Subject: Tracked fire robot, about 60 a year

We are a small firm that builds firefighting equipment to order for brigades, refineries and tunnel operators. We need a radio-controlled tracked robot with a water cannon, for fires that crews can't approach. Each customer orders singly and brings his own couplings and nozzles.

It tows two 65 mm hoses. Customers' couplings screw onto male G2 1/2 threads, their nozzles onto 2.5 inch NH, and the cannon stands on a DN65 PN16 flange. Working pressure is up to 10 bar; the waterway must stand 16. We want 40 L/s at 0.8 MPa at the nozzle, level as well as raised, a throw of 50 m, and jet or fog. Aim: 25° to each side, and from level to 75°. Its own jet must never tip it, even when the controls fail. If one hose bursts, the other must keep feeding. It must be able to drop its hoses under pressure and drive home.

It has to pass an 800 mm door, so 750 mm wide at most, 1,600 long and 1,200 high, and weigh no more than 320 kg for our van's lift. It should do 1.2 m/s, pull 1.5 kN of hose on the level, and climb a 25° ramp and a 120 mm kerb. One charge at 48 V, to suit our chargers, covers 30 minutes of driving in short stints and two hours of pumping.

The operator, up to 500 m away, needs a view from at least 0.9 m up. Expect radiant heat, ash and hosing down (IP65), at up to 45 °C. If power fails, it must brake and shut off the water within 10 seconds. One fitter should reach battery and fuses without dismantling the cannon.

Works cost should stay under €30,000. We cut, bend, weld, machine and paint, and can call on foundries, moulders, forges, gear cutters, heat treaters, extruders, printers and electronics assemblers.

---

## What the jet does to the vehicle

At 0.8 MPa water leaves at √(2 × 800,000 / 1,000) = 40 m/s, so 40 kg/s push back with 1,600 N. That force, not driving, governs the layout. I estimate 280 kg, or 2,750 N, with the centre of mass about 255 mm ahead of the last road wheel. The weight then resists 700 N·m. A level jet 572 mm above the ground gives 1,600 × 0.572 = 915 N·m, which would tip the robot backwards.

Other load cases:
- 16 bar in the waterway
- 1.5 kN of hose in tow
- a 25° ramp: 2,750 × sin 25° plus 5% rolling drag = 1.29 kN
- a strut that bottoms on a kerb, taken as 3 kN

## Choices at the limits of the brief

| Question | Alternative | Why it loses | Chosen |
|---|---|---|---|
| Level recoil | Ballast | 915 / (9.81 × 0.255) = 366 kg; limit 320 | Shed pressure, and feet before release |
| | Lower nozzle | 700 / 1,600 = 0.44 m, only 40 mm above the deck | |
| Hull metal | Aluminium | About 48 kg lighter at the same thickness, which costs some 120 N·m of hold-down | Stainless steel |
| Track motors | In line across the hull | Two 250 mm motors need 500 mm; inside width is 370 | Lengthwise, on right-angle gearboxes |
| Cannon | Two plain elbows | Bend, swivel and outlet put the jet 48 + 67 + 68 = 183 mm beside the pan axis: 293 N·m; drive peaks at 60 | Pipe loops back, jet crosses both axes |

## Shedding the recoil without electronics

A pilot-operated relief valve sits between the butterfly valve and the cannon. Without power it opens at 0.5 MPa. At 0.55 MPa the level jet gives 1,100 × 0.572 = 629 N·m, below 700. The dump leaves through the belly 144 mm behind the last road wheel, so its thrust presses the nose down.

The controller may raise the setting only as tilt encoder and inclinometer allow. At 21° on level ground, 0.8 MPa gives 1,600 × (0.572 cos 21° − 0.496 sin 21°) = 570 N·m. The price is that a level jet gets at most 40 × √(0.5 / 0.8) = 32 L/s, less what the bends cost.

Before release the robot must therefore get a foot at each side of the stern, 250 mm behind the last road wheel, with switches that keep butterfly valve and relief pilot without power until both feet stand on the ground. On them the setting may rise with the nozzle level too, as they hold 2,750 × (0.255 + 0.25) = 1,389 N·m against 2,000 × 0.572 = 1,144 at the full 10 bar; the cost is no pumping on the move.

## Tracks, drives and springs

Each sprocket is rated at 107 N·m, just under 4.8 N·m × 25 × 0.9. At the cords' radius of 114.5 mm that is 0.93 kN a side, 1.87 kN in all, at 1.44 m/s. The gearbox is rated at 240 N·m against a peak of 200.

The shaft overhangs its outer bearing by 46 mm. At peak pull plus 1 kN of track tension it carries 2.75 kN: 126 N·m, or 30 MPa in 35 mm. The outer 6207 then sees 2.75 × 77 / 31 = 6.8 kN, within its static rating of about 15 kN.

Four twin road wheels a side carry 343 N each on average. Three hang on trailing arms. The first shares a rocking bogie with the idler, so both rise together at a kerb. Middle springs have 40 N/mm. Those of the bogie and last arm have 79, because they also take track pull and recoil.

## Hoses in, hoses off

Each inlet has its own check valve, so a burst line can't drain the other. A replaceable barrel carries the G2 1/2 thread for the customer's coupling.

The Y-piece plugs into a socket and is held by a fork behind a collar. At 16 bar the plug pushes with 6.9 kN, and I allow 1.9 kN for the hoses. With gritty friction of 0.3 on both faces the fork needs 2 × 0.3 × 8.8 = 5.3 kN; the actuator gives 6. Both of the plug's guide rings leave their bores within 13 mm, so a slanting hose can hardly wedge it.

## Cannon and nozzle

Pan and tilt use the same housing, sleeve, worm and wheel. Water at 16 bar pushes each 75 mm sleeve outward with 7.1 kN, which a double-row angular contact bearing takes. Since the recoil crosses both axes, tilt has mainly the nozzle's weight to lift: about 8 kg with its water at 0.2 m, 16 N·m. It has 80, which leaves room for seals and grit. Pan has 38 N·m for friction and for the cannon's weight on a slope. Both worms lock themselves; at tilt's peak of 110 N·m the worm's bearings carry 2.4 kN.

Baffle and lip leave a ring of roughly 1,100 to 1,200 mm², for the 1,000 mm² that 40 L/s needs at 40 m/s before contraction. An outer sleeve slides 22 mm between jet and fog. A spray head on the cannon wets deck and tracks whenever the valve is open.

## Materials and processes for 60 a year

The cost aim rules out dies: flat work is laser-cut, hollow bends are sand cast, and moulds are kept to simple rubber.

| Pieces | Material | Process and what it asks |
|---|---|---|
| Hull, covers | Stainless 304, 4.76 and 1.9 mm | Laser, brake, weld; relief slits at crossing bends |
| Pipes, flanges, swivel sleeves | Stainless 304 | Sawn, turned |
| Suspension brackets | Steel S355, 12.7 mm | Laser, drill, tap; flat |
| Side beams | Aluminium 6061 | Sawn, tapped |
| Arms, bogies, housings | Aluminium 6061 | Milled; in-line bores cut from one side |
| Wheels, caps, nozzle | Aluminium 6061 | Turned |
| Elbows, Y-piece | Aluminium A356 | Sand cast; parting in the plane of the bend |
| Sprockets | Ductile iron | Sand cast; drafted windows |
| Pivot pins, worms, fork, collar | Stainless 420 | Machined, hardened, ground; worm flanks polished |
| Tyres | Chloroprene rubber | Moulded, glued on |

Bought: tracks, motors, gearboxes, dampers, bearings, worm wheels, battery, valves, actuators, cameras and radio.

## Power and cables

The battery holds 48 V × 60 Ah = 2.9 kWh. Half an hour of both motors at 36 A takes 1.7 kWh; two and a half hours of the whole 24 V load (11.5 A) take 0.8 with the converter's losses. A 125 A fuse and a contactor feed the drivers, and blade fuses split the 24 V branches. Two conduits loop from deck to cannon; the long one, to the tilt drive, has slack for the full sweep. Mast leads run inside the mast.

## Building and servicing it

1. Weld the hull; add beams and track drives.
2. Fit the relief valve, battery and electronics.
3. Lower in the pipework. Its two grip couplings are tightened last and take up welding error.
4. Close the covers, hang the suspension, lever on the tracks.
5. Bolt on the cannon, then its nozzle and the finished mast; plug in the inlet.

Ten screws free the nose cover over battery and main fuses; with its strap off and the nozzle raised, the 33 kg battery comes up and forward. Room under the cannon is tight, so this is to be tried on the first robot. Ten more open a deck hatch over the branch fuses and more than half of the board. Drives and pipework need cannon, mast and main cover off; for the drives, pipework and electronics must come out too.

## Check against the brief

| Target | Verdict |
|---|---|
| 750 × 1,600 × 1,200 mm | Met: 681 × about 1,400 × 1,087 |
| 320 kg | To be weighed on the first, with its feet: 280 by estimate without them, which leaves 40 |
| 40 L/s at 0.8 MPa | Missed when level (at most 32 L/s) until the feet are fitted and the floor is shown to grip; allowed from 21° on level ground, later uphill, but by estimate missed at every angle, on the feet too, with 10 bar at the inlets: at 12 m/s five right-angle turns lose about 3 × 0.073 = 0.22 MPa, and only 0.2 is to spare. Wider bores and a bend for the mitre are to be worked out; flow to be tested |
| Throw 50 m, jet and fog | To be tested |
| Aim ±25°, 0 to 75° | Met: ±30°, 0 to 85° |
| Never tips, even when controls fail | Missed until the feet are fitted: a fault that holds the relief setting up with the nozzle level gives 915 N·m at 0.8 MPa, against 700; when only power is lost, 629 on level ground, with 10% in hand on an estimated centre of mass, but not yet shown: the jet's effective area must stay under 700 / (0.572 × 1.1) = 1,112 mm², customers' nozzles included, and the dump must hold 0.55 MPa, though 32 L/s take (115 / 50)² = 5.3 bar, or 0.53 MPa, in a valve of Kv 50 and about 0.22 more in the 44 mm bore; its size is to be worked out for the strongest supply; the feet with the setting forced up and the jet aimed aside, slopes and valve response to be tested |
| 10 bar working, 16 bar | To be pressure-tested |
| Given threads and flange | Met, the flange with four bolt holes (DN65 PN16 also comes with eight); a customer's own nozzle must bring its own fog drive and camera bracket, since ours sit on our nozzle; the buyer has yet to agree |
| Burst hose; hose drop | Check valves fitted; latch has 12% in hand, to be tested |
| 1.2 m/s | Met: 1.44 |
| 1.5 kN pull, 25° ramp | Drives suffice: 1.64 kN with rolling drag, and 1.29, against 1.87; ground friction must reach 0.55 and 0.47, which wet floors may not give; the tracks then need other cleats |
| 120 mm kerb | To be tested: the belly is only 96 mm up, the dump's neck 85, and may touch; the crossing must first be drawn with the springs shut, and the neck guarded if it does |
| 48 V, one charge | Met on energy with a new battery: 2.5 of 2.9 kWh; worn to 80% it holds 2.3, so it must be larger or replaced sooner; whether the buyer's chargers suit its 58 V, 20 A socket is to be asked; the sealed hull has no fan, so heat is to be tested |
| View from 0.9 m | Met: 1.03 m |
| 500 m range | Radio rated 1,000 m; picture to be tested |
| Heat, IP65, 45 °C | To be tested; the spray works only while pumping, so with the feet only at a standstill |
| Brake, shut within 10 s | Spring brakes; valve shuts on its capacitor in 6 s; to be tested |
| Battery and fuses | Met for reaching battery, main and branch fuses: ten screws each; the board's eight blade fuses aren't placed in the model yet and must lie under the hatch; lifting the battery out past the cannon is to be tested, with a hoist for its 33 kg |
| €30,000 | Not costed, which must be done before release; shared swivels, flat brackets and sand castings serve it |

The jet also needs grip: 1,494 N backwards at 21° asks for a friction of 0.45 under braked tracks; level, on the feet, 0.8 MPa will ask for 1,600 / 2,750 = 0.58, and the full 10 bar for 2,000 / 2,750 = 0.73. Grip on wet floors is to be measured; short of that, the level jet must stay weaker. The recoil limit above 0.5 MPa depends on controller firmware that is still to be written.

The model that follows doesn't have the feet. Still to be worked out:
- a drive and a guide for each foot that hold without power, under up to the robot's whole 2,750 N and the recoil's 2,000 N
- their room in the 85 mm between tow eye and track, drawn up by more than 120 mm for the kerb (the ramp asks for 250 × tan 25° = 117)
- brackets on the stern, the switches, and sealed leads to outputs that the board lacks
- a way to lift a jammed foot, so that the robot can still drive home

design.py (build123d, millimetres) builds the pieces and their assembly, and ends with product, the parts list, where each made piece names the folder of its shop programs. Part 1 of 5:

FILE: design.py
"""Tracked firefighting robot with a 40 L/s water monitor. The nose points to -x, the left side is -y."""

from collections import defaultdict
from contextlib import contextmanager
from math import acos, atan2, cos, degrees, dist, hypot, pi, radians, sin, sqrt, tan

from build123d import *


def polar(length, angle, start=(0, 0)):
    return start[0] + length * cos(radians(angle)), start[1] + length * sin(radians(angle))


def bolt_circle(diameter, count, first=0):
    return [polar(diameter / 2, first + 360 * k / count) for k in range(count)]


def grid(xs, ys):
    return [(x, y) for x in xs for y in ys]


def both(half):
    return -half, half


def plus(a, b):
    return a[0] + b[0], a[1] + b[1]


def less(point, origin):
    return point[0] - origin[0], point[1] - origin[1]


# ---- Standards
PITCH = {3: 0.5, 4: 0.7, 5: 0.8, 6: 1, 8: 1.25, 10: 1.5, 12: 1.75, 16: 2}  # ISO metric coarse
FINE = 1.5  # ISO metric fine, M16 to M36
CLEAR = {3: 3.4, 4: 4.5, 5: 5.5, 6: 6.6, 8: 9, 10: 11, 16: 18}
COUNTERBORE, COUNTERSINK = {4: 8, 5: 9.5, 6: 11, 8: 14.5, 10: 18}, {4: 9, 8: 18}
G_QUARTER, G_QUARTER_PITCH = 13.16, 1.337  # G1/4
G_HALF, G_HALF_PITCH = 20.96, 1.814  # G1/2
HOSE_THREAD, HOSE_PITCH = 75.18, 2.309  # G2 1/2
G_TWO = 59.61  # G2, of the same pitch
NH_THREAD, NH_PITCH = 77.93, 3.387  # 2.5 inch NH fire hose thread
PANEL_THREAD, PANEL_HOLE = 22, 22.5  # M22 x 1.5 panel fittings
DN65_D, DN65_PCD = 185, 145  # DN65 PN16 flange
WHEEL_BEARING, SMALL_BEARING = (20, 47, 14), (12, 28, 8)  # 6204 and 6001
DRIVE_BEARING, SWIVEL_BEARING, THRUST_BEARING = (35, 72, 17), (75, 95, 10), (75, 95, 15)  # 6207, 61815 and 3815
CIRCLIP = {28: (29.4, 1.3, 1.2), 47: (49.5, 1.85, 1.75), 72: (75, 2.65, 2.5)}  # DIN 472: groove, its width, ring
SHAFT_RING = {35: (33, 1.6, 1.5), 75: (73, 1.6, 1.5)}  # snap rings for shafts: groove, its width, ring
K6, M7 = 0.01, 0.02  # a bearing's seat is oversize on its shaft, and undersize in its aluminium housing
WASHER_M8, BONDED_SEALS = (8.4, 16, 1.6), {8: (8.7, 14, 1), 10: (10.7, 16, 1.5)}  # ISO 7089, and sealing washers: bore, outside, thickness
RIM_STEP, RIM_GAP = 3, 2  # the rebate under a flange's rim, which squeezes a 2.5 mm O-ring by a fifth
GLAND, SLIDING_GLAND = 2, 2.2  # a 2.5 mm O-ring is squeezed by 20%, or by 12% where it slides; all are greased

# ---- Hull
PLATE, PLATE_R = 4.76, 6.4
SKIN, SKIN_R = 1.9, 2.5
HULL_W, FLOOR_Z, DECK_Z = 380, 96, 400
INSIDE = HULL_W / 2 - PLATE
NOSE_X, CHIN = -478, 88
TAIL_X, STERN_X, TAIL_Z, STERN_Z = 500, 532, 274, 250  # the stern bulges round the gearboxes
DECK_FRONT, DECK_REAR, NOSE_SLOPE, TAIL_SLOPE = -328, 372, 32, 26
GASKET, GASKET_FITTED, FOOT_GASKET_T, GROMMET_T = 2, 1.7, 2.5, 5  # rubber sheet
STRIP_T, STRIP_W, STRIP_GAP, RIM_FLAT = 4, 5, 3, 3  # the covers come down on sponge strip on the hull's top edges
RIVET_NUTS, RIVET_NUT_HEAD = {4: (6, 9, 11.5), 5: (7, 10, 17)}, 1.5  # closed-end: shank, head, length as set
SKIRT_Y, SKIRT_Z = HULL_W / 2 + RIVET_NUT_HEAD + SKIN, 276
LIP_X, EAVES_X = NOSE_X - 2 - SKIN, TAIL_X + 3
SEAM_X, SEAM_GAP = -155, 1  # the nose cover comes off by itself, for the battery and its fuses
SEAM_STRIP_W, SEAM_STRIP_T = 25, 4.8  # both covers are screwed down on this sponge, which they squeeze by 37%
SEAM_SPACER = (4.2, 6, STRIP_GAP)  # bore, outside, length
NOSE_SEAM_SCREWS, DECK_SEAM_SCREWS = (grid([SEAM_X + aside], (*both(126), *both(42))) for aside in both(5.5))
HATCH_X, HATCH_W, HATCH_NOTCH, HATCH_R = (46, 292), 340, (201, -50), 8  # the notch clears the mast's foot
HATCH_T, HATCH_PLAY, HATCH_LAND, HATCH_LAP, HATCH_EDGE = 3.42, 0.5, 18, 8, 7
FRAME_T, HATCH_GASKET_T = 3.04, 2  # the sponge is squeezed to the height of the rivet nuts' heads
HATCH_SCREWS = (grid([HATCH_X[0] + HATCH_EDGE], (*both(HATCH_W / 2 - HATCH_EDGE), *both(54)))
                + grid([HATCH_NOTCH[0] - HATCH_EDGE], (*both(HATCH_W / 2 - HATCH_EDGE), HATCH_NOTCH[1] + HATCH_EDGE))
                + grid([HATCH_X[1] - HATCH_EDGE], (HATCH_NOTCH[1] + HATCH_EDGE, 60, HATCH_W / 2 - HATCH_EDGE)))
NOSE_SCREWS, DECK_SCREWS = [(-380, 287), (-280, 300), (-180, 316)], [(-130, 316), (60, 316), (250, 316), (485, 322)]  # a straight driver passes wheels and track
HOOD_W, HOOD_X, HOOD_SLOPE = 186, -474, 16
LAMP_Y, LAMP_Z = 60, 333
TUNNEL_W = 124
PANEL_Z, STOP_Y, ISOLATOR_Y, TAIL_GLAND_Y, CHARGER_Y = 312, 150, 100, -90, -140
HULL_VENT, HULL_DRAIN = (-170, PANEL_Z), (0, 0)
ISOLATOR, ISOLATOR_STUDS, ISOLATOR_STUD_L = (54, 40, 28), both(16), 16
BAR_W, BAR_T = 25.4, 12.7  # ledges and cross bars
BRIDGE_T, BRIDGE_TOP, BRIDGE_L, BRIDGE_SINK = 15.88, 398, 178, 8.5
LEDGE_Y = INSIDE - BAR_W / 2
TOW_T, TOW_Y, TOW_Z = 9.53, 120, 150
BEAM, BEAM_Z, BEAM_FRONT, BEAM_REAR = 50.8, 203, -376, 345
BEAM_SCREWS = [(x, BEAM_Z) for x in (-355, -265, -60, 140, 315)]

# ---- Running gear; its pieces have z across the track, from the track's middle
LINKS, TRACK_W, CARCASS, CLEAT, GUIDE = 43, 130, 14, 10, 18
WHEEL_D, TYRE_T, IDLER_D, ROLLER_D = 108, 5, 130, 74
RIM_IN, RIM_OUT, DISH, AXLE_SHOULDER = 31, 61, 49, -44
WHEEL_Z = CLEAT + CARCASS + WHEEL_D / 2
FRONT_WHEEL, IDLER, SPROCKET = (-400, WHEEL_Z), (-470, 258), (460, 180)
ROLLERS = [(-56, 329), (184, 329)]
ARM_PITCH, ARM_REACH, ARM_DROP = 206, 126, 114
PIVOTS = [(-232 + ARM_PITCH * k, WHEEL_Z + ARM_DROP) for k in range(3)]
BOGIE_PIVOT = (-309, 158)
BOSS_W, WEB_W, PIVOT_BOSS_D, HUB_D = 38, 16, 80, 60
HUB_CAP, ROLLER_CAP, PIVOT_CAP = (64, 48, 6), (52, 38, 5), (80, 56, 6)  # diameter, screw circle, thread
CAP_T = 8
PIN_D, PIN_PLAY, PIN_HOLE, PIN_GRIP, BUSH_D, BUSH_FLANGE, BUSH_L = 25, 0.06, 16.5, 22, 35, 2.9, 17
PIVOT_SEAL, GREASE_GROOVE, PIVOT_NIPPLE = (PIN_D, 32, 4), (3, 0.8), 250  # the grooves' width and depth; the nipple's angle on the boss
PIVOT_SEAL_AT = BUSH_FLANGE - PIVOT_SEAL[2] - 0.4
EYE_BUSH_D, EYE_BUSH_L = 12, 15
BRACKET_T, BRACKET_GAP = 12.7, 22
TRACK_Y = HULL_W / 2 + BEAM + BRACKET_T + BRACKET_GAP
BOLT_ROWS = (BEAM_Z - 17, BEAM_Z + 17)
BRACKET_BOLTS = grid((51, 76), [z - PIVOTS[0][1] for z in BOLT_ROWS])
BOGIE_BOLTS = grid((-24, 10), [z - BOGIE_PIVOT[1] for z in BOLT_ROWS])
STRUT_L, DROOP, EYE_D, TOP_EYE_D, EYE_W, FORK_W = 130, 6, 10, 12, 16, 33.4  # the length under the robot's weight, and how far it opens from there
MIDDLE_BUMP, END_BUMP = 26, 18  # how far it shuts: the last arm then clears the sprocket's teeth by 7
SPRING_SEAT, SPRING_L, SPRING_SEAT_D = 16, 88, 39
MIDDLE_SPRING = (37, 5.5, 7.5, 97)  # outside, wire, active coils, free length: 40 N/mm
END_SPRING = (39, 6.35, 6, 96)  # 79 N/mm: the bogie holds the track's pull, and the last arm the recoil
DAMPER_D, COLLAR_T, STRUT_POST_D, STRUT_POST_L, STRUT_POST_FOOT, STRUT_POST_FLATS = 25, 6, 24, BRACKET_GAP - EYE_W / 2, 4, 16
STRUT_STUD_L, STRUT_TIP_L = 23, 13
ARM_EYE = (114, -54)
ARM_TOP_EYE = polar(STRUT_L, 88, ARM_EYE)
BOGIE_EYE = (-48, 59)
BOGIE_TOP_EYE = polar(STRUT_L, 24, BOGIE_EYE)
HORN_EYE = less(BOGIE_TOP_EYE, less(PIVOTS[0], BOGIE_PIVOT))
BOGIE_HUB, BOGIE_IDLER = less(FRONT_WHEEL, BOGIE_PIVOT), less(IDLER, BOGIE_PIVOT)
SLACKEN, TAKE_UP = 24, 16  # the idler slides back to let the 2,580 track on, and forward until it has stretched to 2,599
RAIL_DROP, CARRIER_BACK, TENSION_DROP, TENSION_LUG, FORK_GAP, CARRIER_RELIEF = 32, 34, 2, 16, WEB_W + 0.1, 16
CLAMP_BOLTS = [(4, -50), (26, -50)]
POST_HUB_D, POST_FACE, POST_T, POST_TOP = 36, 12, 20, -42
POST_BOLTS = grid(both(29), [-74])
SPROCKET_TEETH, SPROCKET_ROOT, SPROCKET_TIP, SPROCKET_T = 12, 107.5, 123, 14
SPROCKET_HUB_D, SPROCKET_IN, SPROCKET_OUT, WINDOW, WINDOW_R = 70, -24, 22, 32, 70

# ---- Track drives; z runs outward from the hull's side
DRIVE_FLANGE_D, DRIVE_FLANGE_T, DRIVE_BARREL_D, DRIVE_PILOT_D, DRIVE_PILOT_L, DRIVE_L = 130, 12, 90, 85, 8, 60
DRIVE_BOLTS = bolt_circle(110, 6, 30)
DRIVE_SPACER_L, SEAL_D, SEAL_W, COLLAR_D, STUB_D, STUB_END = 14, 62, 8, 42, 30, -100
SPROCKET_AT = TRACK_Y - HULL_W / 2
SPROCKET_KEY, STUB_KEY = (10, 8, 32, 5), (8, 7, 63, 4)  # DIN 6885: width, height, length, depth in the shaft
SPROCKET_KEY_AT, STUB_KEY_AT, SHAFT_TAP = 84, -58, 24
GEARBOX, GEARBOX_W, GEARBOX_NOSE, MOTOR_IN, MOTOR_FRAME = 130, 140, 95, 76, 110
MOTOR_BOLTS = bolt_circle(130, 4, 45)
MOTOR_Y = HULL_W / 2 - MOTOR_IN

# ---- Battery and electronics
BATTERY, BATTERY_X, PAD_T, PAD_SQUEEZE = (214, 340, 250), -276, 5, 1.5  # it lifts out ahead of the seam bar
BATTERY_Z = FLOOR_Z + PLATE + PAD_T - PAD_SQUEEZE
BATTERY_TOP, BATTERY_BARS = BATTERY_Z + BATTERY[2], both((BATTERY[0] + BAR_W) / 2 + 1)
STRAP_W, STRAP_T, STRAP_SCREW_X, STRAP_LUG_Y = 80, 6.35, both(25), INSIDE - BAR_T / 2
MOUNT_Z, MOUNT_H = SPROCKET[1] + GEARBOX / 2, 15
MOUNT_X = (45, SPROCKET[0] - 30)
MOUNTS = grid(MOUNT_X, both(MOTOR_Y))
TRAY_FRONT, TRAY_REAR, TRAY_W, TRAY_SLOT = 30, 445, 314, (282.5, 16, 84)  # the slot: place, length, width
TRAY_Z = MOUNT_Z + MOUNT_H + PLATE
BOARD, BOARD_T, BOARD_AT, STANDOFF = (200, 96), 1.6, (155, -109), 10
BOARD_HOLES = grid((-95, 0, 95), both(43))
BOARD_SOCKETS = {"J13": (-82, 38), "J14": (-67, 38), "J6": (-16, 38), "J1": (14, 38), "J15": (29, 38), "J9": (39, 38), "J2": (66, 38), "J12": (82, 38),
                 "J16": (-91, 22), "J10": (-91, 9), "J3": (90, -16), "J4": (-70, -38), "J5": (-30, -38), "J7": (14, -38), "J8": (30, -38), "J11": (44, -38)}
GUARD_X, GUARD_Y, GUARD_L, GUARD_H, GUARD_FOOT = 115, -60, 110, 65, 20
GUARD_SCREWS = grid(both(45), [13])
UNITS = {  # length, width, height, places on the tray
    "Motor driver": (130, 86, 44, grid([335], both(106))),
    "Converter": (90, 70, 28, [(120, 110)]),
    "Contactor": (50, 48, 56, [(220, 128)]),
    "Branch fuses": (50, 36, 30, [(220, 74)]),
    "Precharge unit": (70, 32, 24, [(120, 55)]),
    "Inclinometer": (40, 30, 16, [(120, 0)]),
    "Radio receiver": (80, 56, 20, [(220, 0)]),
    "Video transmitter": (90, 56, 20, [(350, 0)]),
}
FUSE_BOX = (50, 60, 30, [(BATTERY_X, 40)])  # on the battery's strap
UNIT_EAR, UNIT_FOOT = 8, 3

# ---- Pipework and inlet
BORE = 65
PIPE_D, PIPE_WALL, PIPE_Z = 73.025, 3.175, 340  # 2 1/2 inch pipe
VALVE_X, VALVE_L = 115, 40
PIPE_FLANGE_D, PIPE_FLANGE_T, PIPE_SOCKET = 110, 12, 6
PIPE_BOLTS = bolt_circle(94, 4, 45)
STUB_PIPE_L, PIPE_GAP, COUPLING_D, COUPLING_L = 92, 5, 92, 94  # each coupling takes a gap of 0 to 10 and 2 degrees of skew
COUPLING_SLEEVE, COUPLING_LOCK_W, COUPLING_SLIT = (83, 50), 32, 4  # the rubber sleeve's outside and length
RELIEF_X, BRANCH_D, BRANCH_BORE, BRANCH_DROP, BRANCH_THREAD_L = -20, 60.3, 52, 92, 20  # 2 inch
RELIEF_D, RELIEF_H, RELIEF_SEAT, RELIEF_PISTON, RELIEF_LIFT = 84, 135, -26, (58, 74), 25  # z runs up from the end of its nipple
RELIEF_PILOT = (-62, 40, -85, -20)  # its place across, diameter, foot and top
DUMP_Z, DUMP_HOSE, DUMP_HOSE_X, DUMP_BORE = 190, (50, 62), (60, 400), 44
HOSE_TAIL_D, HOSE_TAIL_L, HOSE_CLAMP_W = 51, 38, 20  # the hose is stretched over its tails
DUMP_X, DUMP_FLANGE_D, DUMP_NUT_T = 450, 80, 9  # the outlet lies behind the last road wheel, so that its thrust holds the nose down
SOCKET_D, SOCKET_L, SOCKET_END, SOCKET_LUG, LUG_FROM = 110, 96, 112, 66, 65
PLUG_D, PLUG_FROM, PLUG_NECK_D = 74, 40, 80
LAND_END, LEAD_IN, LEAD_IN_ANGLE, CHAMBER_D, CHAMBER_FROM = 57, 5, 15, 92, 70
MOUTH_X, SOCKET_NIPPLE, SOCKET_RIB = SOCKET_LUG - 6.5, (-12, 76), (26, 3)  # the rib on top: width, height
MOUTH_SCREWS, MOUTH_DOWELS = grid(both(MOUTH_X), (-44, 28)), grid(both(MOUTH_X), [10])
MOUTH_SLOT = (7, 5.1, 9)  # takes the second dowel: length, width, depth
LATCH_T, LATCH_PLAY, LATCH_W, LATCH_TIP, LATCH_BAR = 14, 0.5, 106, 20, (-62, -40)
LATCH_FROM = SOCKET_L - LATCH_T - LATCH_PLAY
LATCH_AT, LATCH_D, LATCH_STROKE, LATCH_FREE = (LATCH_FROM + SOCKET_L) / 2, 14, 32, 29  # the plug comes free 3 before the stroke ends
LATCH_CASE, LATCH_GEARS_T, LATCH_NOSE, LATCH_THREAD, LATCH_THREAD_L = (42, 90), 22, 20, 8, 14  # its foot clears a 30 degree ramp and a 140 step
LATCH_MOTOR_AT, LATCH_MOTOR_L = polar(46, 30), 65
PILLAR_D, PILLAR_L, LATCH_PLATE, LATCH_PLATE_T = 10, 40, (56, 100), 12.7
PILLARS = grid(both(15), both(42))
WYE_X, WYE_BALL, WYE_FLAT, WYE_SPREAD, WYE_DROOP, WYE_ROLL, BRANCH_L = 650, 96, 26, 32, 22, 12, 100
BARREL_D, BARREL_L, BARREL_BORE, BARREL_FLANGE_T, HOSE_THREAD_L = 82, 50, 62, 8, 22
CHECK_D, CHECK_END, CHECK_SEAT, CHECK_HINGE, CHECK_SWING = 68, 40, 34, 28.5, 80
BLEED_TILT, BLEED_AT = (-55, 0, WYE_SPREAD), (40, 0, 36)  # on the left branch: along it, and out from its axis

# ---- Monitor
PAN_X, TILT_AHEAD, TILT_Z, ELEVATION = -52, 138, 572, 30
PAN_RANGE, TILT_RANGE = 30, 85
FOOT_H, FOOT_T, FOOT_NECK_D, KEY_WAY = 52, 12, 86, 12
FOOT_GASKET_D, FOOT_STUD_L = 166, 45
FOOT_STUDS = bolt_circle(DN65_PCD, 4, 45)
ELBOW_D, ELBOW_R, WELD_Y, LOOP_Y, CAST_FILLET = 75, 48, 135, 192, 2.5
FLANGE_D, FLANGE_T, RECESS_D, RECESS, PILOT_L = 108, 11, 76, 4, 2
FLANGE_PCD = 94
FLANGE_BOLTS = bolt_circle(FLANGE_PCD, 6)
GAUGE_PORT, SPRAY_PORT, PORT_TOP = (0, 70), (0, 106), 48
PORT_BOSSES = (GAUGE_PORT, 24), (SPRAY_PORT, 32)
OUTLET_BALL, OUTLET_NECK, OUTLET_SIDE, OUTLET_FACE = 94, 86, 68, 48
TILT_Y = OUTLET_SIDE  # the jet's line crosses both axes, so its recoil turns neither drive
# Swivels, the same for pan and tilt; z runs from the housing's base
HOUSING_W, HOUSING_LOW, HOUSING_TOP, HOUSING_H = 108, -60, 78, 57
SEAT_D, SEAT_T, SEAT_PILOT, SEAT_DEPTH = 120, 9, 6, 11
SEAT_BOLTS = grid(both(27), both(47))
WORM_WHEEL_Z, WORM_HUB_W, WORM_WHEEL_W = 27, 22, 18
MODULE, WORM_TEETH, LEAD_ANGLE, WORM_D, WORM_OFF, BACKLASH = 2, 45, 4.9, 23.5, 56.95, 0.05
WORM_LEAD = pi * MODULE / cos(radians(LEAD_ANGLE))
WORM_L, WORM_NECK_D, WORM_ROOT_W, WORM_END, OVERRIDE_END = 36, 15, 1.35, 51, -70
TANG_W, TANG_L, OVERRIDE_D, OVERRIDE_FLATS, OVERRIDE_L, END_PLATE_T = 4, 6, 10, 8, 9, 5
SLEEVE_FLANGE, SLEEVE_TOP, SLEEVE_END, SLEEVE_SEAL = 58, 67, -10, -4.5
SLEEVE_PLAY = 0.3  # in the seal's bore, so that only the O-ring touches it
SWIVEL_WIPER, WORM_SEAL = (80, 88, 4), (OVERRIDE_D, 16, 4)  # shaft, bore, width
WORM_SHIM = (22, 27.8, 0.5)  # peeled from 1 until the worm has 0.01 to 0.03 of end play
SWIVEL_KEY, SWIVEL_KEYS = (6, 4, 20, 2.4), (0, 180)  # DIN 6885 low form
TILT_CLOCK = TILT_RANGE / 2 - ELEVATION  # the tilt sleeve's limit pin stands in the middle of the range
SWITCHES, SWITCH_PROUD, SWITCH_LEAD = grid(both(47), [-47]), 1.9, 2.5  # each is screwed to 0.6 from the pin, and trips 2.5 degrees before it is over it
LIMIT_PINS = {"pan": both(45 - SWITCH_LEAD - PAN_RANGE), "tilt": (0,)}
LIMIT_PIN_D, LIMIT_PIN_L, STOP_PIN_SUNK = 6, 26, 17
STOP_PINS = [polar(58.5, angle - 90) for angle in both(51.5)]  # a limit pin meets one 3 degrees after its switch has tripped
GEARMOTOR_D, GEARMOTOR_FLANGE, PAN_MOTOR_L, TILT_MOTOR_L = 36, 41, 72, 108
GEARMOTOR_BOLTS = grid(both(16), both(16))
JUNCTION, JUNCTION_BOLTS = (80, 46, 24), grid(both(32), [8])
CASE, CASE_WALL, CASE_BEVEL, CASE_NECK, CASE_BACK_T = (114, 82, 58), 5, 3, 16, 24
CASE_BOLTS = grid(both(40), both(25))
CASE_MOUNTS = grid(both(14), [-28])
STANDPIPE_D, STANDPIPE_L, SPRAY_D, SPRAY_L, DEFLECTOR_D = 25, 62, 48, 99, 62
STANDPIPE_BORE, SPRAY_SOCKET, SPRAY_JET, SPRAY_JET_L = 12, 18, 3, 12
SPRAY_STEM_D, SPRAY_STEM_L, DEFLECTOR_T, CUP_D, CUP_DEPTH = 10, 17, 8, 22, 14
CONDUIT_D, CONDUITS, CONDUIT_TIE_Z = 14, [(-30, -118), (-23, -147)], 496
CONNECTOR_D, CONNECTOR_HEAD, CONNECTOR_PROUD, CONNECTOR_PLUG = 16, 8, 10, 14  # M16 x 1.5 to EN 60423
TILT_CONNECTOR_D = 20  # M20 x 1.5, for 19 poles
DECK_CONNECTORS = list(zip(CONDUITS, (CONNECTOR_D, TILT_CONNECTOR_D)))
# Nozzle; z runs along the jet from the tilt axis
BASE_END, NH_END, COLLAR_END, BODY_END = 106, 132, 183, 323
BASE_D, BASE_COLLAR_D, BASE_COLLAR_END, BASE_LOCK_AT = 79, 85, 56, 88
BASE_FLUTES, FLUTE_D, FLUTE_DEPTH = 8, 19.05, 2.5
NOZZLE_BORE, BODY_D, NOZZLE_COLLAR_D, COLLAR_FLAT = 58, 76, 98, 46
COLLAR_SCREWS = (148, 164)
VANES_D, VANES_L, NH_RELIEF, FOG_CONE_L = 65, 24, 7, 13
POST_SEAT_D, POST_THREAD, POST_PITCH, POST_STUD_L, POST_D, POST_KEY, ROD_EYE = 18, 10, 1, 9, 12, 6, (22, 12)  # M10 x 1; the eye's diameter and height
NH_WASHER, WASHER_FLOOR = (65, 81, 4.8), NH_END + 4  # 2.5 inch hose washer, squeezed by a sixth
STEM_D, BAFFLE_D, BAFFLE_AT, BAFFLE_L, BAFFLE_BORE = 14.287, 66, 316, 20, 10.2
PATTERN_FROM, PATTERN_D, FLARE_FROM, MOUTH_D, MOUTH, FOG_TEETH, FOG_TOOTH_H, FOG_GAP = 254, 98, 318, 132, 360, 24, 8, 7
PATTERN_STROKE, PATTERN_SEAL, ROD_HEIGHT, ROD_BACK, DRIVE_POST_AT = 22, 298, 60, 202, 272
HANGER_T, HANGER_R, HANGER_W, HANGER_DROP = 3.04, 4, 46, 80
HANGER_AT = sum(COLLAR_SCREWS) / 2
HANGER_BOLTS = grid(both(18), [0])

# ---- Mast
MAST_AT, MAST_L, MAST_W, MAST_WALL, MAST_R, MAST_TOP = (311, -140), 114.3, 88.9, 3.175, 6.35, 955
MAST_FOOT_T, MAST_FOOT = 19.05, (-106, 61, -50, 86)  # front, rear, left, right of the mast's middle
MAST_BOLTS = [(-84, -5), (-84, 68), (-20, 68), (44, 68)]
CABLE_WAY, MAST_DRAIN_W, MAST_DRAIN_H = 30, 9.525, 3
MAST_WINDOWS, WINDOW_X, WINDOW_L, WINDOW_H, WINDOW_RISE = (590, 706, 822), -47, 39, 27, 23
MAST_SCREWS = [(45, 540 + 122 * k) for k in range(4)]
MAST_CAP, MAST_CAP_H, MAST_CAP_SINK = (-93, 63, 50), 30, 20  # front, rear, half width
CAP_SCREW_X, CAP_SCREW_DROP = both(30), 10  # on the right side
NECK_X, NECK_D, NECK_H = -21, 94, 23
NECK_BOLTS = bolt_circle(64, 4, 45)
HEAD_FRONT, HEAD_REAR, HEAD_WAIST, HEAD_W, HEAD_END_W, HEAD_H, HEAD_WALL, LID_T, LENS_Z = -114, 68, -6, 108, 72, 74, 10, 10, 45
LID_SCREWS = [(x, y) for x in (HEAD_FRONT + 6, HEAD_REAR - 6) for y in both(30)] + grid([HEAD_WAIST], both((HEAD_W - HEAD_WALL) / 2))
HEAD_SCREW = (-26, 24)  # beside the front lens
HEAD_FLOOR, LENS_THREAD, LID_BEVEL, BREATHER_X = 12, 36, 5, -29
AERIAL_X, AERIAL_Y = 417, 165


# ======== Features that many pieces share
ON_FLOOR = (Align.CENTER, Align.CENTER, Align.MIN)
HANGING = (Align.CENTER, Align.CENTER, Align.MAX)
X, Y, Z = Vector(1, 0, 0), Vector(0, 1, 0), Vector(0, 0, 1)


def level(z, up=True):
    return Plane((0, 0, z), X, Z if up else -Z)


def outline(*corners, mode=Mode.ADD):
    """Adds a polygon to the open sketch; a third number rounds its corner."""
    face = Face(Wire.make_polygon([c[:2] for c in corners]))
    for x, y, radius in (c for c in corners if len(c) == 3):
        face = face.fillet_2d(radius, [face.vertices().sort_by_distance((x, y, 0))[0]])
    add(face if face.normal_at().Z > 0 else -face, mode=mode)


def joined_arcs(arcs):
    """A closed chain of three-point arcs, with a straight line from each to the next."""
    return [edge for arc, following in zip(arcs, arcs[1:] + arcs[:1]) for edge in (Edge.make_three_point_arc(*arc), Edge.make_line(arc[2], following[0]))]


def link(a, a_radius, b, b_radius):
    """Adds two circles and their tangents to the open sketch."""
    along, open_by = degrees(atan2(b[1] - a[1], b[0] - a[0])), degrees(acos((a_radius - b_radius) / dist(a, b)))
    round_a = [polar(a_radius, along + t, a) for t in (open_by, 180, -open_by)]
    round_b = [polar(b_radius, along + t, b) for t in (-open_by, 0, open_by)]
    add(Face(Wire(joined_arcs([round_a, round_b]))))


def blend(sketch, radius):
    """Rounds every inside corner of the open sketch."""
    face = sketch.face()
    inside = [v for v in face.outer_wire().vertices() if sum(face.is_inside(polar(0.3, 10 * k + 3, (v.X, v.Y))) for k in range(36)) > 18]
    fillet(inside, radius)


def folded(plane, corners, thickness, radius, width):
    """Adds a bent strip, centred on the plane; the sheet lies left of the line through the corners."""
    ways = [degrees(atan2(b[1] - a[1], b[0] - a[0])) for a, b in zip(corners, corners[1:])]
    near, far = [corners[0]], [polar(thickness, ways[0] + 90, corners[0])]
    for corner, before, after in zip(corners[1:], ways, ways[1:]):
        turn = (after - before + 180) % 360 - 180
        near.append((*corner, radius + thickness * (turn > 0)))
        far.append((*polar(thickness / cos(radians(turn / 2)), before + turn / 2 + 90, corner), radius + thickness * (turn < 0)))
    with BuildSketch(plane) as section:
        outline(*near, corners[-1], polar(thickness, ways[-1] + 90, corners[-1]), *far[::-1])
    extrude(section.sketch.moved(Location(plane.z_dir * -width / 2)), width, dir=plane.z_dir)


def turned(*profile, on=Plane.XY, mode=Mode.ADD):
    """Revolves (diameter, height) corners about the plane's normal."""
    with BuildSketch(Plane(on.origin, on.x_dir, -on.y_dir)) as half:
        outline(*[(d / 2, *rest) for d, *rest in profile])
    revolve(half.sketch, Axis(on.origin, on.z_dir), mode=mode)


def rod(diameter, start, end, on=Plane.XY, mode=Mode.ADD):
    with Locations(on.offset(start)):
        Cylinder(diameter / 2, end - start, align=ON_FLOOR, mode=mode)


def block(xs, ys, zs, radius=0, mode=Mode.ADD):
    with BuildSketch(level(zs[0])) as plan:
        with Locations((sum(xs) / 2, sum(ys) / 2)):
            size = xs[1] - xs[0], ys[1] - ys[0]
            RectangleRounded(*size, radius) if radius else Rectangle(*size)
    extrude(plan.sketch, zs[1] - zs[0], mode=mode)


def hexagon(across, start, end, on=Plane.XY, mode=Mode.ADD):
    with BuildSketch(on.offset(start)) as plan:
        RegularPolygon(across / 2, 6, major_radius=False)
    extrude(plan.sketch, end - start, mode=mode)


def holes(face, points, diameter, depth, pointed=False):
    """Holes that enter at the plane and go against its normal."""
    with Locations(*[face.location * Pos(*p) for p in points]):
        Cylinder(diameter / 2, depth, align=HANGING, mode=Mode.SUBTRACT)
        if pointed:
            with Locations((0, 0, -depth)):
                Cone(0, diameter / 2, diameter / 2 / tan(radians(59)), align=HANGING, mode=Mode.SUBTRACT)


def tap_drill(thread, pitch):
    return round(thread - pitch + 0.001, 1) if thread - pitch < 13 else round(2 * (thread - pitch)) / 2


def tapped(face, points, thread, depth):
    """Blind threads, drilled two pitches deeper."""
    holes(face, points, tap_drill(thread, PITCH[thread]), depth + 2 * PITCH[thread], pointed=True)
    holes(face, points, thread, depth)


def keyseat(shaft_d, key, at, angle=0):
    width, _, length, depth = key
    with BuildSketch(Plane((*polar(shaft_d / 2 - depth, angle), at), Z, X.rotate(Axis.Z, angle))) as seat:
        SlotOverall(length, width)
    extrude(seat.sketch, depth + 1, mode=Mode.SUBTRACT)


def bearing_seat(centre, bearing, back, mouth):
    """A bore for two bearings side by side, between a lip and a circlip."""
    _, outside, width = bearing
    groove, groove_w, _ = CIRCLIP[outside]
    lip, seat = outside - 7, outside - M7
    turned((0, back), (lip, back), (lip, -width), (seat, -width), (seat, width), (groove, width), (groove, width + groove_w),
           (seat, width + groove_w), (seat, mouth - 0.5), (seat + 1, mouth), (0, mouth), on=Plane((*centre, 0), X, Z), mode=Mode.SUBTRACT)


def thread_end(thread, pitch, shoulder, tip):
    """Corners of a threaded end, from its relief at the shoulder to the chamfer at its tip."""
    way, root = (1 if tip > shoulder else -1), round(thread - 1.5 * pitch, 1)
    relief, lead_in = shoulder + way * max(2, round(2 * pitch)), (thread - root) / 2
    return [(root, shoulder), (root, relief), (thread, relief), (thread, tip - way * lead_in), (root, tip)]


def seal_groove(shaft_d, bore_d, at, gland=GLAND):
    """Corners of the groove for a 2.5 mm O-ring, in rising order."""
    return [(shaft_d, at - 1.7), (bore_d - 2 * gland, at - 1.7), (bore_d - 2 * gland, at + 1.7), (shaft_d, at + 1.7)]


def rim_rebate(flange_d):
    return [(flange_d - 2 * RIM_STEP, 0), (flange_d - 2 * RIM_STEP, RIM_GAP), (flange_d, RIM_GAP)]


def deck_height(x):
    return DECK_Z - max(DECK_FRONT - x, 0) * tan(radians(NOSE_SLOPE)) - max(x - DECK_REAR, 0) * tan(radians(TAIL_SLOPE))


def on_deck(x, below=0):
    return x, deck_height(x) - below


def on_hood(x):
    return x, DECK_Z - (DECK_FRONT - x) * tan(radians(HOOD_SLOPE))


# ======== Hull
def hull_rim(drop):
    """The line so far under the deck's top, from nose to tail."""
    return [on_deck(NOSE_X + RIM_FLAT, drop / cos(radians(NOSE_SLOPE))), (DECK_FRONT + drop * tan(radians(NOSE_SLOPE / 2)), DECK_Z - drop),
            (DECK_REAR - drop * tan(radians(TAIL_SLOPE / 2)), DECK_Z - drop), on_deck(TAIL_X - RIM_FLAT, drop / cos(radians(TAIL_SLOPE)))]


HULL_RIM = hull_rim(SKIN + STRIP_GAP)
NOSE_TOP, RIM_Z, _, TAIL_TOP = (z for _, z in HULL_RIM)
TUNNEL_HALF, STRIP_SPAN = TUNNEL_W / 2 - STRIP_GAP, HULL_W - 2 * STRIP_W
SKIRT_BEND, BEND_RELIEF = SKIRT_Y - SKIN - SKIN_R, 4
GLACIS = Plane((DECK_FRONT, 0, DECK_Z), -X.rotate(Axis.Y, -NOSE_SLOPE), Z.rotate(Axis.Y, -NOSE_SLOPE))
STERN = Plane((DECK_REAR, 0, DECK_Z), X.rotate(Axis.Y, TAIL_SLOPE), Z.rotate(Axis.Y, TAIL_SLOPE))


def make_hull_side():
    with BuildPart() as side:
        with BuildSketch():
            bend = PLATE_R + PLATE
            outline((NOSE_X, FLOOR_Z + CHIN, bend), (NOSE_X + CHIN, FLOOR_Z, bend), (STERN_X, FLOOR_Z), (STERN_X, STERN_Z, bend),
                    (TAIL_X, TAIL_Z, PLATE_R), (TAIL_X, TAIL_TOP), *HULL_RIM[::-1], (NOSE_X, NOSE_TOP))
            with Locations(SPROCKET):
                Circle(DRIVE_PILOT_D / 2 + 0.2, mode=Mode.SUBTRACT)
                with Locations(*DRIVE_BOLTS):
                    Circle(CLEAR[8] / 2, mode=Mode.SUBTRACT)
        extrude(amount=PLATE)
        holes(level(PLATE), BEAM_SCREWS, CLEAR[10], PLATE)
        holes(level(PLATE), NOSE_SCREWS + DECK_SCREWS, RIVET_NUTS[5][0], PLATE)
    return side.part


def make_belly():
    with BuildPart() as belly:
        folded(Plane.XZ, [(NOSE_X, NOSE_TOP), (NOSE_X, FLOOR_Z + CHIN), (NOSE_X + CHIN, FLOOR_Z), (STERN_X - PLATE, FLOOR_Z)], PLATE, PLATE_R, 2 * INSIDE)
        holes(level(FLOOR_Z + PLATE), [HULL_DRAIN], 12, PLATE)
        holes(level(FLOOR_Z + PLATE), [(DUMP_X, 0)], BRANCH_D, PLATE)
    return belly.part


def make_tail_plate():
    with BuildPart() as plate:
        folded(Plane.XZ, [(STERN_X, FLOOR_Z), (STERN_X, STERN_Z), (TAIL_X, TAIL_Z), (TAIL_X, TAIL_TOP)], PLATE, PLATE_R, 2 * INSIDE)
        block((TAIL_X - PLATE, TAIL_X), both(TUNNEL_HALF), (PANEL_Z, RIM_Z))
        inlet = Plane((TAIL_X, 0, PIPE_Z), Y, X)
        holes(inlet, [(0, 0)], 78.6, PLATE)  # holds the inlet's O-ring
        holes(inlet, PIPE_BOLTS, CLEAR[8], PLATE)
        holes(Plane.YZ.offset(TAIL_X), grid((STOP_Y, ISOLATOR_Y, TAIL_GLAND_Y, CHARGER_Y), [PANEL_Z]), PANEL_HOLE, PLATE)
        holes(Plane.YZ.offset(TAIL_X), [HULL_VENT], 12, PLATE)
    return plate.part


MONITOR_BRIDGE_BOLTS = grid((-75, -30, 75), both(LEDGE_Y))
MAST_BRIDGE_BOLTS = [(-84, -LEDGE_Y), (13, -LEDGE_Y), (43, -LEDGE_Y), (13, LEDGE_Y)]
MAST_PAD, MAST_TIE = (-99, 58, -60), (-8, 34)  # front, rear and inner edge under the mast; front and rear of the beam across the hull
LEDGE_X = (PAN_X - BRIDGE_L / 2, MAST_AT[0] + MAST_PAD[1])


def make_ledge():
    with BuildPart() as ledge:
        block(LEDGE_X, both(BAR_W / 2), (-BAR_T, 0))
        along = {PAN_X + x for x, _ in MONITOR_BRIDGE_BOLTS} | {MAST_AT[0] + x for x, _ in MAST_BRIDGE_BOLTS}
        holes(Plane.XY, grid(along, [0]), 8, BAR_T)
    return ledge.part


def make_cross_bar():
    with BuildPart() as bar:
        block(both(BAR_W / 2), both(INSIDE), (-BAR_T, 0))
        holes(Plane.XY, grid([0], both(MOTOR_Y)), 6, BAR_T)
    return bar.part


def make_seam_bar():
    """The edges of both covers are screwed down to it; its threads are blind"""
    with BuildPart() as bar:
        block((SEAM_X - BAR_W / 2, SEAM_X + BAR_W / 2), both(INSIDE), (-BAR_T, 0))
        tapped(Plane.XY, NOSE_SEAM_SCREWS + DECK_SEAM_SCREWS, 4, 8.5)
    return bar.part


def make_strap_lug():
    with BuildPart() as lug:
        block(both(STRAP_W / 2), both(BAR_T / 2), (-BAR_T, 0))
        holes(Plane.XY, grid(STRAP_SCREW_X, [0]), 6, BAR_T)
    return lug.part


def make_tow_eye():
    with BuildPart() as eye:
        with BuildSketch():
            outline((0, -32), (52, -22, 20), (52, 22, 20), (0, 32))
        extrude(amount=TOW_T / 2, both=True)
        holes(level(TOW_T / 2), [(28, 0)], 22, TOW_T)
    return eye.part


def cover_channel(front, rear):
    folded(Plane.YZ.offset((front + rear) / 2), [(SKIRT_Y, SKIRT_Z), (SKIRT_Y, DECK_Z), (-SKIRT_Y, DECK_Z), (-SKIRT_Y, SKIRT_Z)], SKIN, SKIN_R, rear - front)


def cover_skirts(slope, end_x, screws):
    """Carries the skirts on under a slope, which reaches out to them for the corner welds; the seal lies inside these corners."""
    bend_x = slope.origin.X
    way, length = (1 if end_x > bend_x else -1), dist((bend_x, DECK_Z), on_deck(end_x))
    root = bend_x - way * BEND_RELIEF
    for side in both(1):
        with BuildSketch(Plane.XZ.offset(side * (SKIRT_Y - SKIN / 2))) as skirt:
            outline((root, SKIRT_Z), (end_x, SKIRT_Z, 2), on_deck(end_x, 1), on_deck(bend_x + way * 11, 1), (root, DECK_Z - 7))
        extrude(skirt.sketch, SKIN / 2, both=True)
    with BuildSketch(slope) as edges:
        with Locations(*grid([length / 2], both(SKIRT_Y - SKIN - 2.2))):
            Rectangle(length - 12, 4)
    extrude(edges.sketch, -SKIN)
    holes(Plane.XZ.offset(SKIRT_Y), screws, CLEAR[5] + 0.7, 2 * SKIRT_Y)


def make_nose_cover():
    seam = SEAM_X - SEAM_GAP / 2
    with BuildPart() as cover:
        cover_channel(DECK_FRONT + BEND_RELIEF, seam)
        folded(Plane.XZ, [(seam, DECK_Z), (DECK_FRONT, DECK_Z), on_deck(LIP_X), (LIP_X, SKIRT_Z)], SKIN, SKIN_R, 2 * SKIRT_BEND)
        cover_skirts(GLACIS, LIP_X, NOSE_SCREWS)
        with BuildSketch(GLACIS):  # the way into the nose hood
            with Locations((105, 0)):
                RectangleRounded(110, HOOD_W - 24, 8)
        extrude(amount=-SKIN, mode=Mode.SUBTRACT)
        holes(level(DECK_Z), NOSE_SEAM_SCREWS, CLEAR[4], SKIN)
    return cover.part


def hatch_slab(out, start, end, mode=Mode.ADD):
    """The hatch's plan, grown by out all round."""
    front, rear, half, notch_x, notch_y = HATCH_X[0] - out, HATCH_X[1] + out, HATCH_W / 2 + out, HATCH_NOTCH[0] + out, HATCH_NOTCH[1] - out
    with BuildSketch(level(start)) as plan:
        outline(*[(x, y, HATCH_R) for x, y in ((front, -half), (notch_x, -half), (notch_x, notch_y), (rear, notch_y), (rear, half), (front, half))])
    extrude(plan.sketch, end - start, mode=mode)


def make_deck_cover():
    slit_x, wing_w = DECK_REAR - BEND_RELIEF, SKIRT_BEND - TUNNEL_W / 2 - 2
    with BuildPart() as cover:
        cover_channel(SEAM_X + SEAM_GAP / 2, slit_x)
        for side in both(1):
            folded(Plane.XZ.offset(side * (SKIRT_BEND - wing_w / 2)), [on_deck(EAVES_X), (DECK_REAR, DECK_Z), (slit_x - 1, DECK_Z)], SKIN, SKIN_R, wing_w)
        block((slit_x - 1, EAVES_X), both(TUNNEL_W / 2), (DECK_Z - SKIN, DECK_Z))
        cover_skirts(STERN, EAVES_X, DECK_SCREWS)
        holes(STERN, grid([dist((DECK_REAR, DECK_Z), on_deck(AERIAL_X))], both(AERIAL_Y)), PANEL_HOLE, SKIN)
        holes(level(DECK_Z), [(PAN_X, 0)], FOOT_GASKET_D + 4, SKIN)
        for spot, thread in (*DECK_CONNECTORS, (MAST_AT, CONNECTOR_D)):
            holes(level(DECK_Z), [spot], thread + 4, SKIN)
        holes(Plane((*MAST_AT, DECK_Z), X, Z), MAST_BOLTS, CLEAR[10], SKIN)
        holes(level(DECK_Z), DECK_SEAM_SCREWS, CLEAR[4], SKIN)
        hatch_slab(HATCH_PLAY, DECK_Z - SKIN, DECK_Z, Mode.SUBTRACT)
    return cover.part


def make_hatch():
    """Lies flush in the deck, over the board, the branch fuses, contactor, converter, radio and valve"""
    with BuildPart() as lid:
        hatch_slab(0, 0, HATCH_T)
        with Locations(level(HATCH_T)), Locations(*HATCH_SCREWS):
            CounterSinkHole(CLEAR[4] / 2, COUNTERSINK[4] / 2, HATCH_T, 90)
    return lid.part


def make_hatch_rim():
    """Sets the land down under the deck"""
    with BuildPart() as rim:
        hatch_slab(HATCH_LAP, 0, FRAME_T)
        hatch_slab(HATCH_PLAY, 0, FRAME_T, Mode.SUBTRACT)
    return rim.part


def make_hatch_land():
    with BuildPart() as land:
        hatch_slab(HATCH_LAP - FRAME_T, -FRAME_T, 0)
        hatch_slab(-HATCH_LAND, -FRAME_T, 0, Mode.SUBTRACT)
        holes(Plane.XY, HATCH_SCREWS, RIVET_NUTS[4][0], FRAME_T)
    return land.part


def make_hatch_gasket():
    with BuildPart() as gasket:
        hatch_slab(0, 0, HATCH_GASKET_T)
        hatch_slab(-HATCH_LAND, 0, HATCH_GASKET_T, Mode.SUBTRACT)
        holes(level(HATCH_GASKET_T), HATCH_SCREWS, RIVET_NUTS[4][1], HATCH_GASKET_T)
    return gasket.part


def make_nose_hood():
    with BuildPart() as hood:
        folded(Plane.XZ, [on_hood(DECK_FRONT - 7), on_hood(HOOD_X), (HOOD_X, deck_height(HOOD_X + SKIN))], SKIN, SKIN_R, HOOD_W)
        holes(Plane.YZ.offset(HOOD_X + SKIN), grid((-LAMP_Y, 0, LAMP_Y), [LAMP_Z]), PANEL_HOLE, SKIN)
    return hood.part


def make_nose_cheek():
    with BuildPart() as cheek:
        with BuildSketch():
            outline(on_deck(DECK_FRONT - 7), on_hood(DECK_FRONT - 7), (*on_hood(HOOD_X), SKIN + SKIN_R), on_deck(HOOD_X))
        extrude(amount=SKIN / 2, both=True)
    return cheek.part


def make_tunnel_cheek():
    with BuildPart() as cheek:
        with BuildSketch():
            slit_x = DECK_REAR - BEND_RELIEF  # its tongue fills the slit beside the tunnel
            outline(on_deck(slit_x, 2), on_deck(DECK_REAR, 2), on_deck(EAVES_X, 1.4), (EAVES_X, DECK_Z), (slit_x, DECK_Z))
        extrude(amount=SKIN / 2, both=True)
    return cheek.part


def make_cover_gasket():
    """Follows a hull side's top edge"""
    with BuildPart() as strip:
        with BuildSketch():
            outline(*HULL_RIM, *hull_rim(SKIN + STRIP_GAP - STRIP_T)[::-1])
        extrude(amount=STRIP_W)
    return strip.part


def make_cross_strip(width, thickness):
    with BuildPart() as strip:
        block(both(width / 2), both(STRIP_SPAN / 2), (0, thickness))
    return strip.part


def make_seam_gasket():
    with BuildPart() as strip:
        with Locations((SEAM_X, 0)):
            add(make_cross_strip(SEAM_STRIP_W, SEAM_STRIP_T))
        holes(level(SEAM_STRIP_T), NOSE_SEAM_SCREWS + DECK_SEAM_SCREWS, SEAM_SPACER[1], SEAM_STRIP_T)
    return strip.part


def make_tail_gasket():
    """Follows the tail plate's edge under the cover"""
    with BuildPart() as strip:
        with BuildSketch(Plane.YZ.offset(TAIL_X - STRIP_W)):
            under, over = [[(STRIP_SPAN / 2, TAIL_TOP + out), (TUNNEL_HALF + out, TAIL_TOP + out), (TUNNEL_HALF + out, RIM_Z + out)] for out in (0, STRIP_T)]
            right = under[::-1] + over
            outline(*right, *[(-y, z) for y, z in right[::-1]])
        extrude(amount=STRIP_W)
    return strip.part


def make_mast_gasket():
    """Seals the mast's screws and its connector to the deck"""
    with BuildPart() as gasket:
        block(MAST_FOOT[:2], MAST_FOOT[2:], (0, GASKET), 6)
        holes(level(GASKET), MAST_BOLTS, CLEAR[10], GASKET)
        holes(level(GASKET), [(0, 0)], CONNECTOR_D - 1, GASKET)
    return gasket.part


def make_foot_gasket():
    with BuildPart() as gasket:
        add(ring(PIPE_D + 2, FOOT_GASKET_D, FOOT_GASKET_T))
        holes(level(FOOT_GASKET_T), FOOT_STUDS, 16.2, FOOT_GASKET_T)
    return gasket.part


def make_conduit_grommet():
    with BuildPart() as grommet:
        with BuildSketch():
            link(CONDUITS[0], 22, CONDUITS[1], 22)
        extrude(amount=GROMMET_T)
        for spot, thread in DECK_CONNECTORS:
            holes(level(GROMMET_T), [spot], thread - 1, GROMMET_T)
    return grommet.part


BRIDGE_HALF = INSIDE - 1.5


def bridge(corners, bolts):
    with BuildSketch() as plan:
        outline(*[(x, y, 5) for x, y in corners])
    extrude(plan.sketch, -BRIDGE_T)
    with BuildSketch() as notches:
        with Locations(*[(x, y + 10 * (1 if y > 0 else -1)) for x, y in bolts]):
            SlotCenterToCenter(20, COUNTERBORE[8], rotation=90)
    extrude(notches.sketch, -BRIDGE_SINK, mode=Mode.SUBTRACT)
    holes(Plane.XY, bolts, CLEAR[8], BRIDGE_T)


def make_monitor_bridge():
    """Carries the jet's recoil into the hull's sides"""
    with BuildPart() as plate:
        bridge([(x * BRIDGE_L / 2, y * BRIDGE_HALF) for x, y in ((-1, -1), (1, -1), (1, 1), (-1, 1))], MONITOR_BRIDGE_BOLTS)
        holes(Plane.XY, [(0, 0)], PIPE_D + 0.3, BRIDGE_T)
        holes(Plane.XY, FOOT_STUDS, 16, BRIDGE_T)
        for spot, thread in DECK_CONNECTORS:
            holes(Plane.XY, [less(spot, (PAN_X, 0))], thread, BRIDGE_T)
    return plate.part

def make_mast_bridge():
    """A pad under the mast, and a beam that crosses behind the hatch"""
    (front, rear, inner), (tie_front, tie_rear) = MAST_PAD, MAST_TIE
    with BuildPart() as plate:
        bridge([(front, -BRIDGE_HALF), (rear, -BRIDGE_HALF), (rear, inner), (tie_rear, inner + 40), (tie_rear, BRIDGE_HALF), (tie_front, BRIDGE_HALF), (tie_front, inner), (front, inner)],
               MAST_BRIDGE_BOLTS)
        mast = Plane((0, MAST_AT[1], 0), X, Z)
        holes(mast, MAST_BOLTS, 10, BRIDGE_T)
        holes(mast, [(0, 0)], CONNECTOR_D, BRIDGE_T)
    return plate.part


def beam_pivots(side):
    return [(x, side * (BEAM_Z - z)) for x, z in PIVOTS]


def side_beam(side):
    """Its z runs outward from the hull."""
    bolts = [(px + x, pz + z - BEAM_Z) for px, pz in PIVOTS for x, z in BRACKET_BOLTS]
    bolts += [(BOGIE_PIVOT[0] + x, BOGIE_PIVOT[1] + z - BEAM_Z) for x, z in BOGIE_BOLTS]
    with BuildPart() as beam:
        block((BEAM_FRONT, BEAM_REAR), both(BEAM / 2), (0, BEAM))
        tapped(level(BEAM), bolts, 8, 20)
        tapped(level(BEAM), beam_pivots(side), 16, PIN_GRIP + 4)
        tapped(level(0, up=False), [(x, 0) for x, _ in BEAM_SCREWS], 10, 24)
    return beam.part


def make_left_beam():
    return side_beam(-1)


def make_right_beam():
    return side_beam(1)


# ======== Running gear
def bracket(roller=None, bogie_eye=None):
    """A plate about an arm's pivot, with a tower for the strut, and one for a roller or a horn for the bogie's strut."""
    with BuildPart() as plate:
        with BuildSketch() as plan:
            link((0, 0), 36, (62, 11), 28)
            outline((38, -18), (90, -18, 8), (90, 92), (76, 105, 10), (38, 105, 10))
            link((66, 80), 21, ARM_TOP_EYE, 14)
            if roller:
                outline((roller[0] - 38, 0, 6), (roller[0] + 40, 0), (roller[0] + 40, 78, 6), (roller[0] - 38, 78, 6))
            if bogie_eye:
                link((60, 80), 20, bogie_eye, 14)
            blend(plan, 6)
        extrude(amount=BRACKET_T / 2, both=True)
        face = level(BRACKET_T / 2)
        holes(face, BRACKET_BOLTS, CLEAR[8], BRACKET_T)
        holes(face, [(0, 0)], PIN_HOLE, BRACKET_T)
        holes(face, [ARM_TOP_EYE, bogie_eye] if bogie_eye else [ARM_TOP_EYE], 16, BRACKET_T)
        if roller:
            holes(face, [plus(roller, bolt) for bolt in POST_BOLTS], 8, BRACKET_T)
    return plate.part


def make_front_bracket():
    return bracket(bogie_eye=HORN_EYE)


def make_middle_bracket():
    return bracket(roller=less(ROLLERS[0], PIVOTS[1]))


def make_rear_bracket():
    return bracket(roller=less(ROLLERS[1], PIVOTS[2]))


def make_bogie_bracket():
    with BuildPart() as plate:
        with BuildSketch():
            outline((-40, -32, 30), (30, -32, 30), (30, 76, 8), (-40, 76, 8))
        extrude(amount=BRACKET_T / 2, both=True)
        holes(level(BRACKET_T / 2), [(0, 0)], PIN_HOLE, BRACKET_T)
        for face in (level(BRACKET_T / 2), Plane((0, 0, -BRACKET_T / 2), Y, -Z)):  # countersunk on both faces, to fit either side
            with Locations(*[face.location * Pos(*(p if face.z_dir.Z > 0 else p[::-1])) for p in BOGIE_BOLTS]):
                CounterSinkHole(CLEAR[8] / 2, COUNTERSINK[8] / 2, BRACKET_T, 90)
    return plate.part


PIVOT_NIPPLE_FACE = Plane((*polar(PIVOT_BOSS_D / 2, PIVOT_NIPPLE), 0), Z, X.rotate(Axis.Z, PIVOT_NIPPLE))


def pivot_boss():
    """Grease enters between the two bushes."""
    half = BOSS_W / 2
    rod(PIVOT_BOSS_D, -half, half)
    turned((0, -half), (BUSH_D + 1, -half), (BUSH_D, 0.5 - half), (BUSH_D, half - 0.5), (BUSH_D + 1, half), (0, half), mode=Mode.SUBTRACT)
    for face in (level(half), level(-half, up=False)):
        tapped(face, bolt_circle(PIVOT_CAP[1], 4), PIVOT_CAP[2], 11)
    rod(6, -8, 1, PIVOT_NIPPLE_FACE, Mode.SUBTRACT)
    holes(PIVOT_NIPPLE_FACE, [(0, 0)], tap_drill(6, PITCH[6]), PIVOT_BOSS_D / 2)


def wheel_hub(centre):
    rod(HUB_D, -BOSS_W / 2, BOSS_W / 2, Plane((*centre, 0), X, Z))
    bearing_seat(centre, WHEEL_BEARING, -BOSS_W / 2, BOSS_W / 2)


def make_trailing_arm():
    hub = (ARM_REACH, -ARM_DROP)
    with BuildPart() as arm:
        with BuildSketch() as web:
            link((0, 0), 28, hub, 23)
            link(hub, 24, ARM_EYE, 11)
            link((hub[0] / 2, hub[1] / 2), 22, ARM_EYE, 11)
            Circle(PIVOT_BOSS_D / 2)
            with Locations(hub):
                Circle(HUB_D / 2)
            blend(web, 10)
        extrude(amount=WEB_W / 2, both=True)
        pivot_boss()
        wheel_hub(hub)
        holes(level(WEB_W / 2), [ARM_EYE], EYE_BUSH_D, WEB_W)
    return arm.part


RAIL_TOP = BOGIE_IDLER[1] - RAIL_DROP
LUG_FRONT = BOGIE_IDLER[0] + CARRIER_BACK + SLACKEN + 1


def make_bogie():
    """Rocks the first road wheel and the idler together; the idler's carrier slides on its rail."""
    nose, lug_top, lug_back = BOGIE_IDLER[0] - 32, BOGIE_IDLER[1] - TENSION_DROP + 10, LUG_FRONT + TENSION_LUG
    with BuildPart() as bogie:
        with BuildSketch() as web:
            outline((0, -20), (-62, -32), (BOGIE_HUB[0] + 22, BOGIE_HUB[1]), (BOGIE_HUB[0] - 22, BOGIE_HUB[1]), (-138, RAIL_TOP - 36),
                    (nose, RAIL_TOP - 32, 14), (nose, RAIL_TOP, 6), (LUG_FRONT, RAIL_TOP), (LUG_FRONT, lug_top, 3), (lug_back, lug_top, 3),
                    (lug_back, RAIL_TOP + 2), (BOGIE_EYE[0] + 11, RAIL_TOP + 2, 10), (BOGIE_EYE[0] + 11, 42), (0, 10))
            Circle(PIVOT_BOSS_D / 2)
            with Locations(BOGIE_HUB):
                Circle(HUB_D / 2)
            blend(web, 6)
            first, last = [(BOGIE_IDLER[0] + x, BOGIE_IDLER[1] + y) for x, y in CLAMP_BOLTS]
            with Locations(((first[0] + last[0] + SLACKEN - TAKE_UP) / 2, first[1])):
                SlotOverall(last[0] - first[0] + SLACKEN + TAKE_UP + 8, 8.4, mode=Mode.SUBTRACT)
        extrude(amount=WEB_W / 2, both=True)
        pivot_boss()
        wheel_hub(BOGIE_HUB)
        holes(level(WEB_W / 2), [BOGIE_EYE], EYE_BUSH_D, WEB_W)
        holes(Plane.YZ.offset(lug_back), [(BOGIE_IDLER[1] - TENSION_DROP, 0)], 8, TENSION_LUG)
    return bogie.part


def make_idler_carrier():
    half = BOSS_W / 2
    with BuildPart() as carrier:
        with BuildSketch():
            outline((-30, 30, 28), (-30, -22, 20), (-16, -61, 8), (CARRIER_BACK, -61, 8), (CARRIER_BACK, 30, 28))
        extrude(amount=half, both=True)
        block((-40, CARRIER_BACK), (-70, -RAIL_DROP), both(FORK_GAP / 2), mode=Mode.SUBTRACT)
        holes(level(half), [(CARRIER_BACK + 1, -RAIL_DROP)], CARRIER_RELIEF, BOSS_W)  # clears the radius at the foot of the lug
        bearing_seat((0, 0), WHEEL_BEARING, -half, half)
        holes(level(half), CLAMP_BOLTS, CLEAR[8], half)
        holes(Plane.XY, CLAMP_BOLTS, 8, half)
    return carrier.part


def make_roller_post():
    with BuildPart() as post:
        with BuildSketch(level(-BRACKET_GAP)) as plan:
            outline((-38, -90, 6), (38, -90, 6), (38, POST_TOP, 3), (-38, POST_TOP, 3))
            link((0, 0), POST_HUB_D / 2, (0, -60), POST_HUB_D / 2)
            blend(plan, 6)
            with Locations(*[(x, y - 3) for x, y in POST_BOLTS]):
                SlotCenterToCenter(6, CLEAR[8], rotation=90, mode=Mode.SUBTRACT)
        extrude(amount=POST_T)
        rod(POST_HUB_D, -BRACKET_GAP, POST_FACE)
        bearing_seat((0, 0), SMALL_BEARING, -BRACKET_GAP, POST_FACE)
        holes(Plane((0, POST_TOP, POST_T / 2 - BRACKET_GAP), X, Y), [(x, 0) for x, _ in POST_BOLTS], 8, POST_TOP - POST_BOLTS[0][1])
    return post.part


def wheel(diameter, bearing, cap, hub_d, rim):
    bore, _, hub = bearing
    with BuildPart() as disc:
        turned((bore, hub + 0.5), (bore + 1, hub), (hub_d, hub), (hub_d, RIM_IN - 4), (hub_d + 8, RIM_IN), (diameter - 2, RIM_IN), (diameter, RIM_IN + 1),
               (diameter, RIM_OUT - 1), (diameter - 2, RIM_OUT), (diameter - 2 * rim, RIM_OUT), (diameter - 2 * rim - 6, DISH), (bore + 1, DISH), (bore, DISH - 0.5))
        holes(level(DISH), bolt_circle(cap[1], 4), cap[2], DISH - RIM_IN)
    return disc.part


def make_road_wheel():
    return wheel(WHEEL_D - 2 * TYRE_T, WHEEL_BEARING, HUB_CAP, 27, 5)


def make_idler_wheel():
    return wheel(IDLER_D, WHEEL_BEARING, HUB_CAP, 27, 10)


def make_return_roller():
    return wheel(ROLLER_D, SMALL_BEARING, ROLLER_CAP, 16.6, 6)
